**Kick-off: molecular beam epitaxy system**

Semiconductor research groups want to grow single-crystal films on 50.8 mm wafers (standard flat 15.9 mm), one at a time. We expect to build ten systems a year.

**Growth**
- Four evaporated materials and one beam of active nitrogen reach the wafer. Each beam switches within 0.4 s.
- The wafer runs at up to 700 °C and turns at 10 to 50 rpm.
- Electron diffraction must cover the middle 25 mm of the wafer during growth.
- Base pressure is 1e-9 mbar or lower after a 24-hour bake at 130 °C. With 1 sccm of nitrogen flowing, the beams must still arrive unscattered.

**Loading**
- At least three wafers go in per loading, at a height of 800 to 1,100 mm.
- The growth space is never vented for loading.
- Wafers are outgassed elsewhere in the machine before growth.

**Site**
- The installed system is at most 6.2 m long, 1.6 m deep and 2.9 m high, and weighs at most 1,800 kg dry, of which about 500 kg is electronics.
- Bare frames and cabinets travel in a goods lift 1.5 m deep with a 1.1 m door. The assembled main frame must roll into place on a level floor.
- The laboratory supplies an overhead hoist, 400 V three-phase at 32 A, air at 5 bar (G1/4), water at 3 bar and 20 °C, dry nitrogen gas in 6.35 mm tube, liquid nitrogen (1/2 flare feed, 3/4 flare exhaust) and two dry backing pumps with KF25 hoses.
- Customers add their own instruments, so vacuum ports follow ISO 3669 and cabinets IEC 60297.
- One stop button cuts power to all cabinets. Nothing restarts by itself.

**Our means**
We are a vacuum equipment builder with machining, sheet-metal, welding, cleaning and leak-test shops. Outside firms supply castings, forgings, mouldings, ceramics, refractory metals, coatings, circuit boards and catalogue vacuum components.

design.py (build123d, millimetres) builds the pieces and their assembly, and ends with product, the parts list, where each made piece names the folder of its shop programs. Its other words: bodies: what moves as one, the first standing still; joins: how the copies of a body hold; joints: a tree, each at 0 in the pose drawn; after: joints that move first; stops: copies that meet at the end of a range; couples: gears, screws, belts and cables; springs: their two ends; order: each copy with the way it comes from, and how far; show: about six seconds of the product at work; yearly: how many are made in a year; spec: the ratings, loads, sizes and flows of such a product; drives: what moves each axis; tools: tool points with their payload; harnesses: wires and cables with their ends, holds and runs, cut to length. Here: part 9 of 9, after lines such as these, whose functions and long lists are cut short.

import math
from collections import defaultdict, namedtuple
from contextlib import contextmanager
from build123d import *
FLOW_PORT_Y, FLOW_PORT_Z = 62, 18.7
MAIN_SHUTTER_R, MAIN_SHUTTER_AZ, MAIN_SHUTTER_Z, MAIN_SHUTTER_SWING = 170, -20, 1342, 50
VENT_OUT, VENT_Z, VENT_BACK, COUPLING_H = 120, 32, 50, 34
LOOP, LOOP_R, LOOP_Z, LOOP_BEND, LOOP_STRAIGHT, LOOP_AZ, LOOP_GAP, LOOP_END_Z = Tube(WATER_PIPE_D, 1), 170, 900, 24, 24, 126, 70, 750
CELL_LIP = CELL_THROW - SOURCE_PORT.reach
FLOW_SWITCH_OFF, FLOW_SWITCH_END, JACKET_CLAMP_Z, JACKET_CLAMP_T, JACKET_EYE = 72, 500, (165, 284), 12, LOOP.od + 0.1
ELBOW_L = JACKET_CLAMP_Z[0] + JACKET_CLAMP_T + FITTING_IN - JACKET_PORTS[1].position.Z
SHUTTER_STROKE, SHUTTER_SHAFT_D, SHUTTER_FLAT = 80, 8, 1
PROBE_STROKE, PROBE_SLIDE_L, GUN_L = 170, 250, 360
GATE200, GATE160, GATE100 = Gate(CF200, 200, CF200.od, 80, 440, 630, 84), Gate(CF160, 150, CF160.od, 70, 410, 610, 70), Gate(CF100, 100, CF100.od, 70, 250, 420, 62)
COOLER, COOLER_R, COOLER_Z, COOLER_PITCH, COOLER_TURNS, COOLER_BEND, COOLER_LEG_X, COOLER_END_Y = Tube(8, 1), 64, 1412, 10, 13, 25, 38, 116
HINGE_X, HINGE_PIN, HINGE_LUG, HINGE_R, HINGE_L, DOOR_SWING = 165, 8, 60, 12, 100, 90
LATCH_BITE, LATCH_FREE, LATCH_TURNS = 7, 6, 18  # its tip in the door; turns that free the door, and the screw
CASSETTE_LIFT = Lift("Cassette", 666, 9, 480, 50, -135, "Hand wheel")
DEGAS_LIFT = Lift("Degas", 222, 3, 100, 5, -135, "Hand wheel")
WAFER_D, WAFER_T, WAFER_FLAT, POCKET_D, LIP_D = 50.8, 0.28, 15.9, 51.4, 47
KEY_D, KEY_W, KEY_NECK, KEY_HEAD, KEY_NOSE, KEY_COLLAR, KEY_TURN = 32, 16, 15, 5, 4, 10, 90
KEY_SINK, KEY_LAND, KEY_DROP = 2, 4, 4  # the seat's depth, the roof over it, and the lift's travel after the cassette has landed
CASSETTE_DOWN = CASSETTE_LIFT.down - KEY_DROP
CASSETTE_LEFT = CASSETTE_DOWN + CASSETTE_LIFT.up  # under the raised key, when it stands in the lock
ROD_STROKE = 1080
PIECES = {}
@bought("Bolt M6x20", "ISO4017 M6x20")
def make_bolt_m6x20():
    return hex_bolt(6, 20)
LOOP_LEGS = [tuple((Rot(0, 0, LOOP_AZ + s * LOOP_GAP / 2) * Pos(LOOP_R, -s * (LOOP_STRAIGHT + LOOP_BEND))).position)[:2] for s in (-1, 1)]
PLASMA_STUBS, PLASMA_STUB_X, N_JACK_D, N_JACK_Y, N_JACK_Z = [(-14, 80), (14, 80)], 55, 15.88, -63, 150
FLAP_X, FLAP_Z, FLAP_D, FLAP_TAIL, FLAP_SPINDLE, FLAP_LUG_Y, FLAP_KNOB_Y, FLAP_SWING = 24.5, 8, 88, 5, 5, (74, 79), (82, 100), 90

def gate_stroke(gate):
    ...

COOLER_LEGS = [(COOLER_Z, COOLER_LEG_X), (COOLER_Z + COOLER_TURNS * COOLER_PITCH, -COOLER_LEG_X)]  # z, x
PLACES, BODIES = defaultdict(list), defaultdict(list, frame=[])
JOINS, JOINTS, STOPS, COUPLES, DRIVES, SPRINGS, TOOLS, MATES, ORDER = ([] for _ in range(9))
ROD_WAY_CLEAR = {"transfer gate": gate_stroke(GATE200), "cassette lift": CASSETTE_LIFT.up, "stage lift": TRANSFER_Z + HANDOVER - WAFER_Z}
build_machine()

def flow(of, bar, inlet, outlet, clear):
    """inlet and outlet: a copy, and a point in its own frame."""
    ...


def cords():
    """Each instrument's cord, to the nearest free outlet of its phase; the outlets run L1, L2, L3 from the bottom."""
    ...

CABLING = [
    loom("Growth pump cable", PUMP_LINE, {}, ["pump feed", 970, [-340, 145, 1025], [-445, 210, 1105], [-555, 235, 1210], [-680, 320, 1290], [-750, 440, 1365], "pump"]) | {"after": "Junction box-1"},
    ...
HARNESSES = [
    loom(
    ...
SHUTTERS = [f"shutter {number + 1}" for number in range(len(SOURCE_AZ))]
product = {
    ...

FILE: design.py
    "pieces": PIECES,
    "bodies": dict(BODIES),
    "joins": JOINS,
    "joints": JOINTS,
    "stops": STOPS,
    "couples": COUPLES,
    "springs": SPRINGS,
    "drives": DRIVES,
    "tools": TOOLS,
    "harnesses": [{"after": "@rack 3"} | harness for harness in (*HARNESSES, *CABLING, *cords())],
    "order": ORDER,
    "show": [
        # The key sets the cassette down in the lock and withdraws; the gate shuts behind it, and the lock alone is vented
        {"move": {"lock gate": gate_stroke(GATE200)}, "seconds": 0.2},
        {"move": {"cassette lift": -CASSETTE_DOWN}, "seconds": 0.4},
        {"move": {"cassette lift": -CASSETTE_LIFT.down, "cassette": -KEY_DROP}, "seconds": 0.1},
        {"move": {"cassette key": KEY_TURN}, "seconds": 0.1},
        {"move": {"cassette lift": CASSETTE_LIFT.up, "cassette": CASSETTE_LEFT}, "seconds": 0.4},
        {"move": {"lock gate": 0, "lock pump gate": -gate_stroke(GATE100)}, "seconds": 0.2},
        {"move": {"door latch": 360 * LATCH_FREE}, "seconds": 0.2},
        {"move": {"door": DOOR_SWING}, "seconds": 0.4},
        {"move": {"door": 0}, "seconds": 0.4},
        # The latched lock is roughed; then its pump gate opens, and the key fetches the cassette
        {"move": {"door latch": 0}, "seconds": 0.2},
        {"move": {"lock pump gate": 0}, "seconds": 0.2},
        {"move": {"lock gate": gate_stroke(GATE200)}, "seconds": 0.2},
        {"move": {"cassette lift": -CASSETTE_LIFT.down, "cassette": -KEY_DROP}, "seconds": 0.4},
        {"move": {"cassette key": 0}, "seconds": 0.1},
        {"move": {"cassette lift": -CASSETTE_DOWN, "cassette": 0}, "seconds": 0.1},
        {"move": {"cassette lift": CASSETTE_LIFT.up}, "seconds": 0.4},
        {"move": {"lock gate": 0, "degas lift": -DEGAS_LIFT.down, "flux gauge": PROBE_STROKE, SHUTTERS[0]: SHUTTER_STROKE}, "seconds": 0.3},
        {"move": {"flux gauge": 0, "quartz balance": PROBE_STROKE, "main shutter": MAIN_SHUTTER_SWING}, "seconds": 0.2},
        {"move": {"degas lift": 0, "quartz balance": 0, "main shutter": 0, SHUTTERS[0]: 0, "window shutter": FLAP_SWING, **ROD_WAY_CLEAR}, "seconds": 0.3},
        {"move": {"transfer rod": ROD_STROKE}, "seconds": 0.7},
        {"move": {"transfer rod": 0}, "seconds": 0.7},
        # Growth; the ion pump is shut off from the nitrogen
        {"move": {"transfer gate": 0, "stage lift": 0, "cassette lift": 0, "window shutter": 0, "screen shutter": FLAP_SWING, "ion pump gate": -gate_stroke(GATE160)}, "seconds": 0.3},
        {"move": {"main shutter": MAIN_SHUTTER_SWING, **dict.fromkeys(SHUTTERS, SHUTTER_STROKE), "wafer rotation": 108}, "seconds": 0.3, "steady": True},
        {"move": {"wafer rotation": 252}, "seconds": 0.4, "steady": True},
        {"move": {"main shutter": 0, **dict.fromkeys(SHUTTERS, 0), "wafer rotation": 360}, "seconds": 0.3, "steady": True},
    ],
    "spec": {
        "grams": 1550000,
        "size": [5570, None, 2630],
        "mates": MATES,
        "vacuum": ["Growth shell-1", "Well shell-1", "Degas shell-1", "Buffer hub-1"],
        "mbar": 5e-10,
        "bake_c": 150,
        "wafer": WAFER_D,
        "range_c": [20, 800],
        "rpm": 60,
        "volts": 400,
        "watts": 12000,
        "hot": {f"{piece}-{k + 1}": degrees for piece, degrees in (("Cell heater", 1300), ("Wafer heater", 1150)) for k in range(len(PLACES[piece]))},
        "flows": [
            flow("water", 3, *[("Water loop-1", *leg, LOOP_END_Z + 3) for leg in LOOP_LEGS[::-1]], 8),
            flow("water", 3, *[("Degas coil-1", x, COOLER_END_Y - 3, z) for z, x in COOLER_LEGS], 4),
            flow("water", 3, *[("Plasma source-1", PLASMA_STUB_X - 3, *stub) for stub in PLASMA_STUBS], 3),
            flow("water", 3, ("Jacket elbow-1", FLOW_SWITCH_OFF, 0, ELBOW_L - 3), ("Flow switch-1", 0, 0, FLOW_SWITCH_END - 3), 4),
            flow("liquid nitrogen", 1.5, ("Feed coupling-1", 0, 0, COUPLING_H - 3), ("Vent elbow-1", 0, 3 - VENT_BACK, VENT_Z), 8),
            flow("nitrogen", 1, ("Flow controller-1", 0, FLOW_PORT_Y - 3, FLOW_PORT_Z), ("Plasma source-1", 0, 0, CELL_LIP + 3), 3),
        ],
    },
}
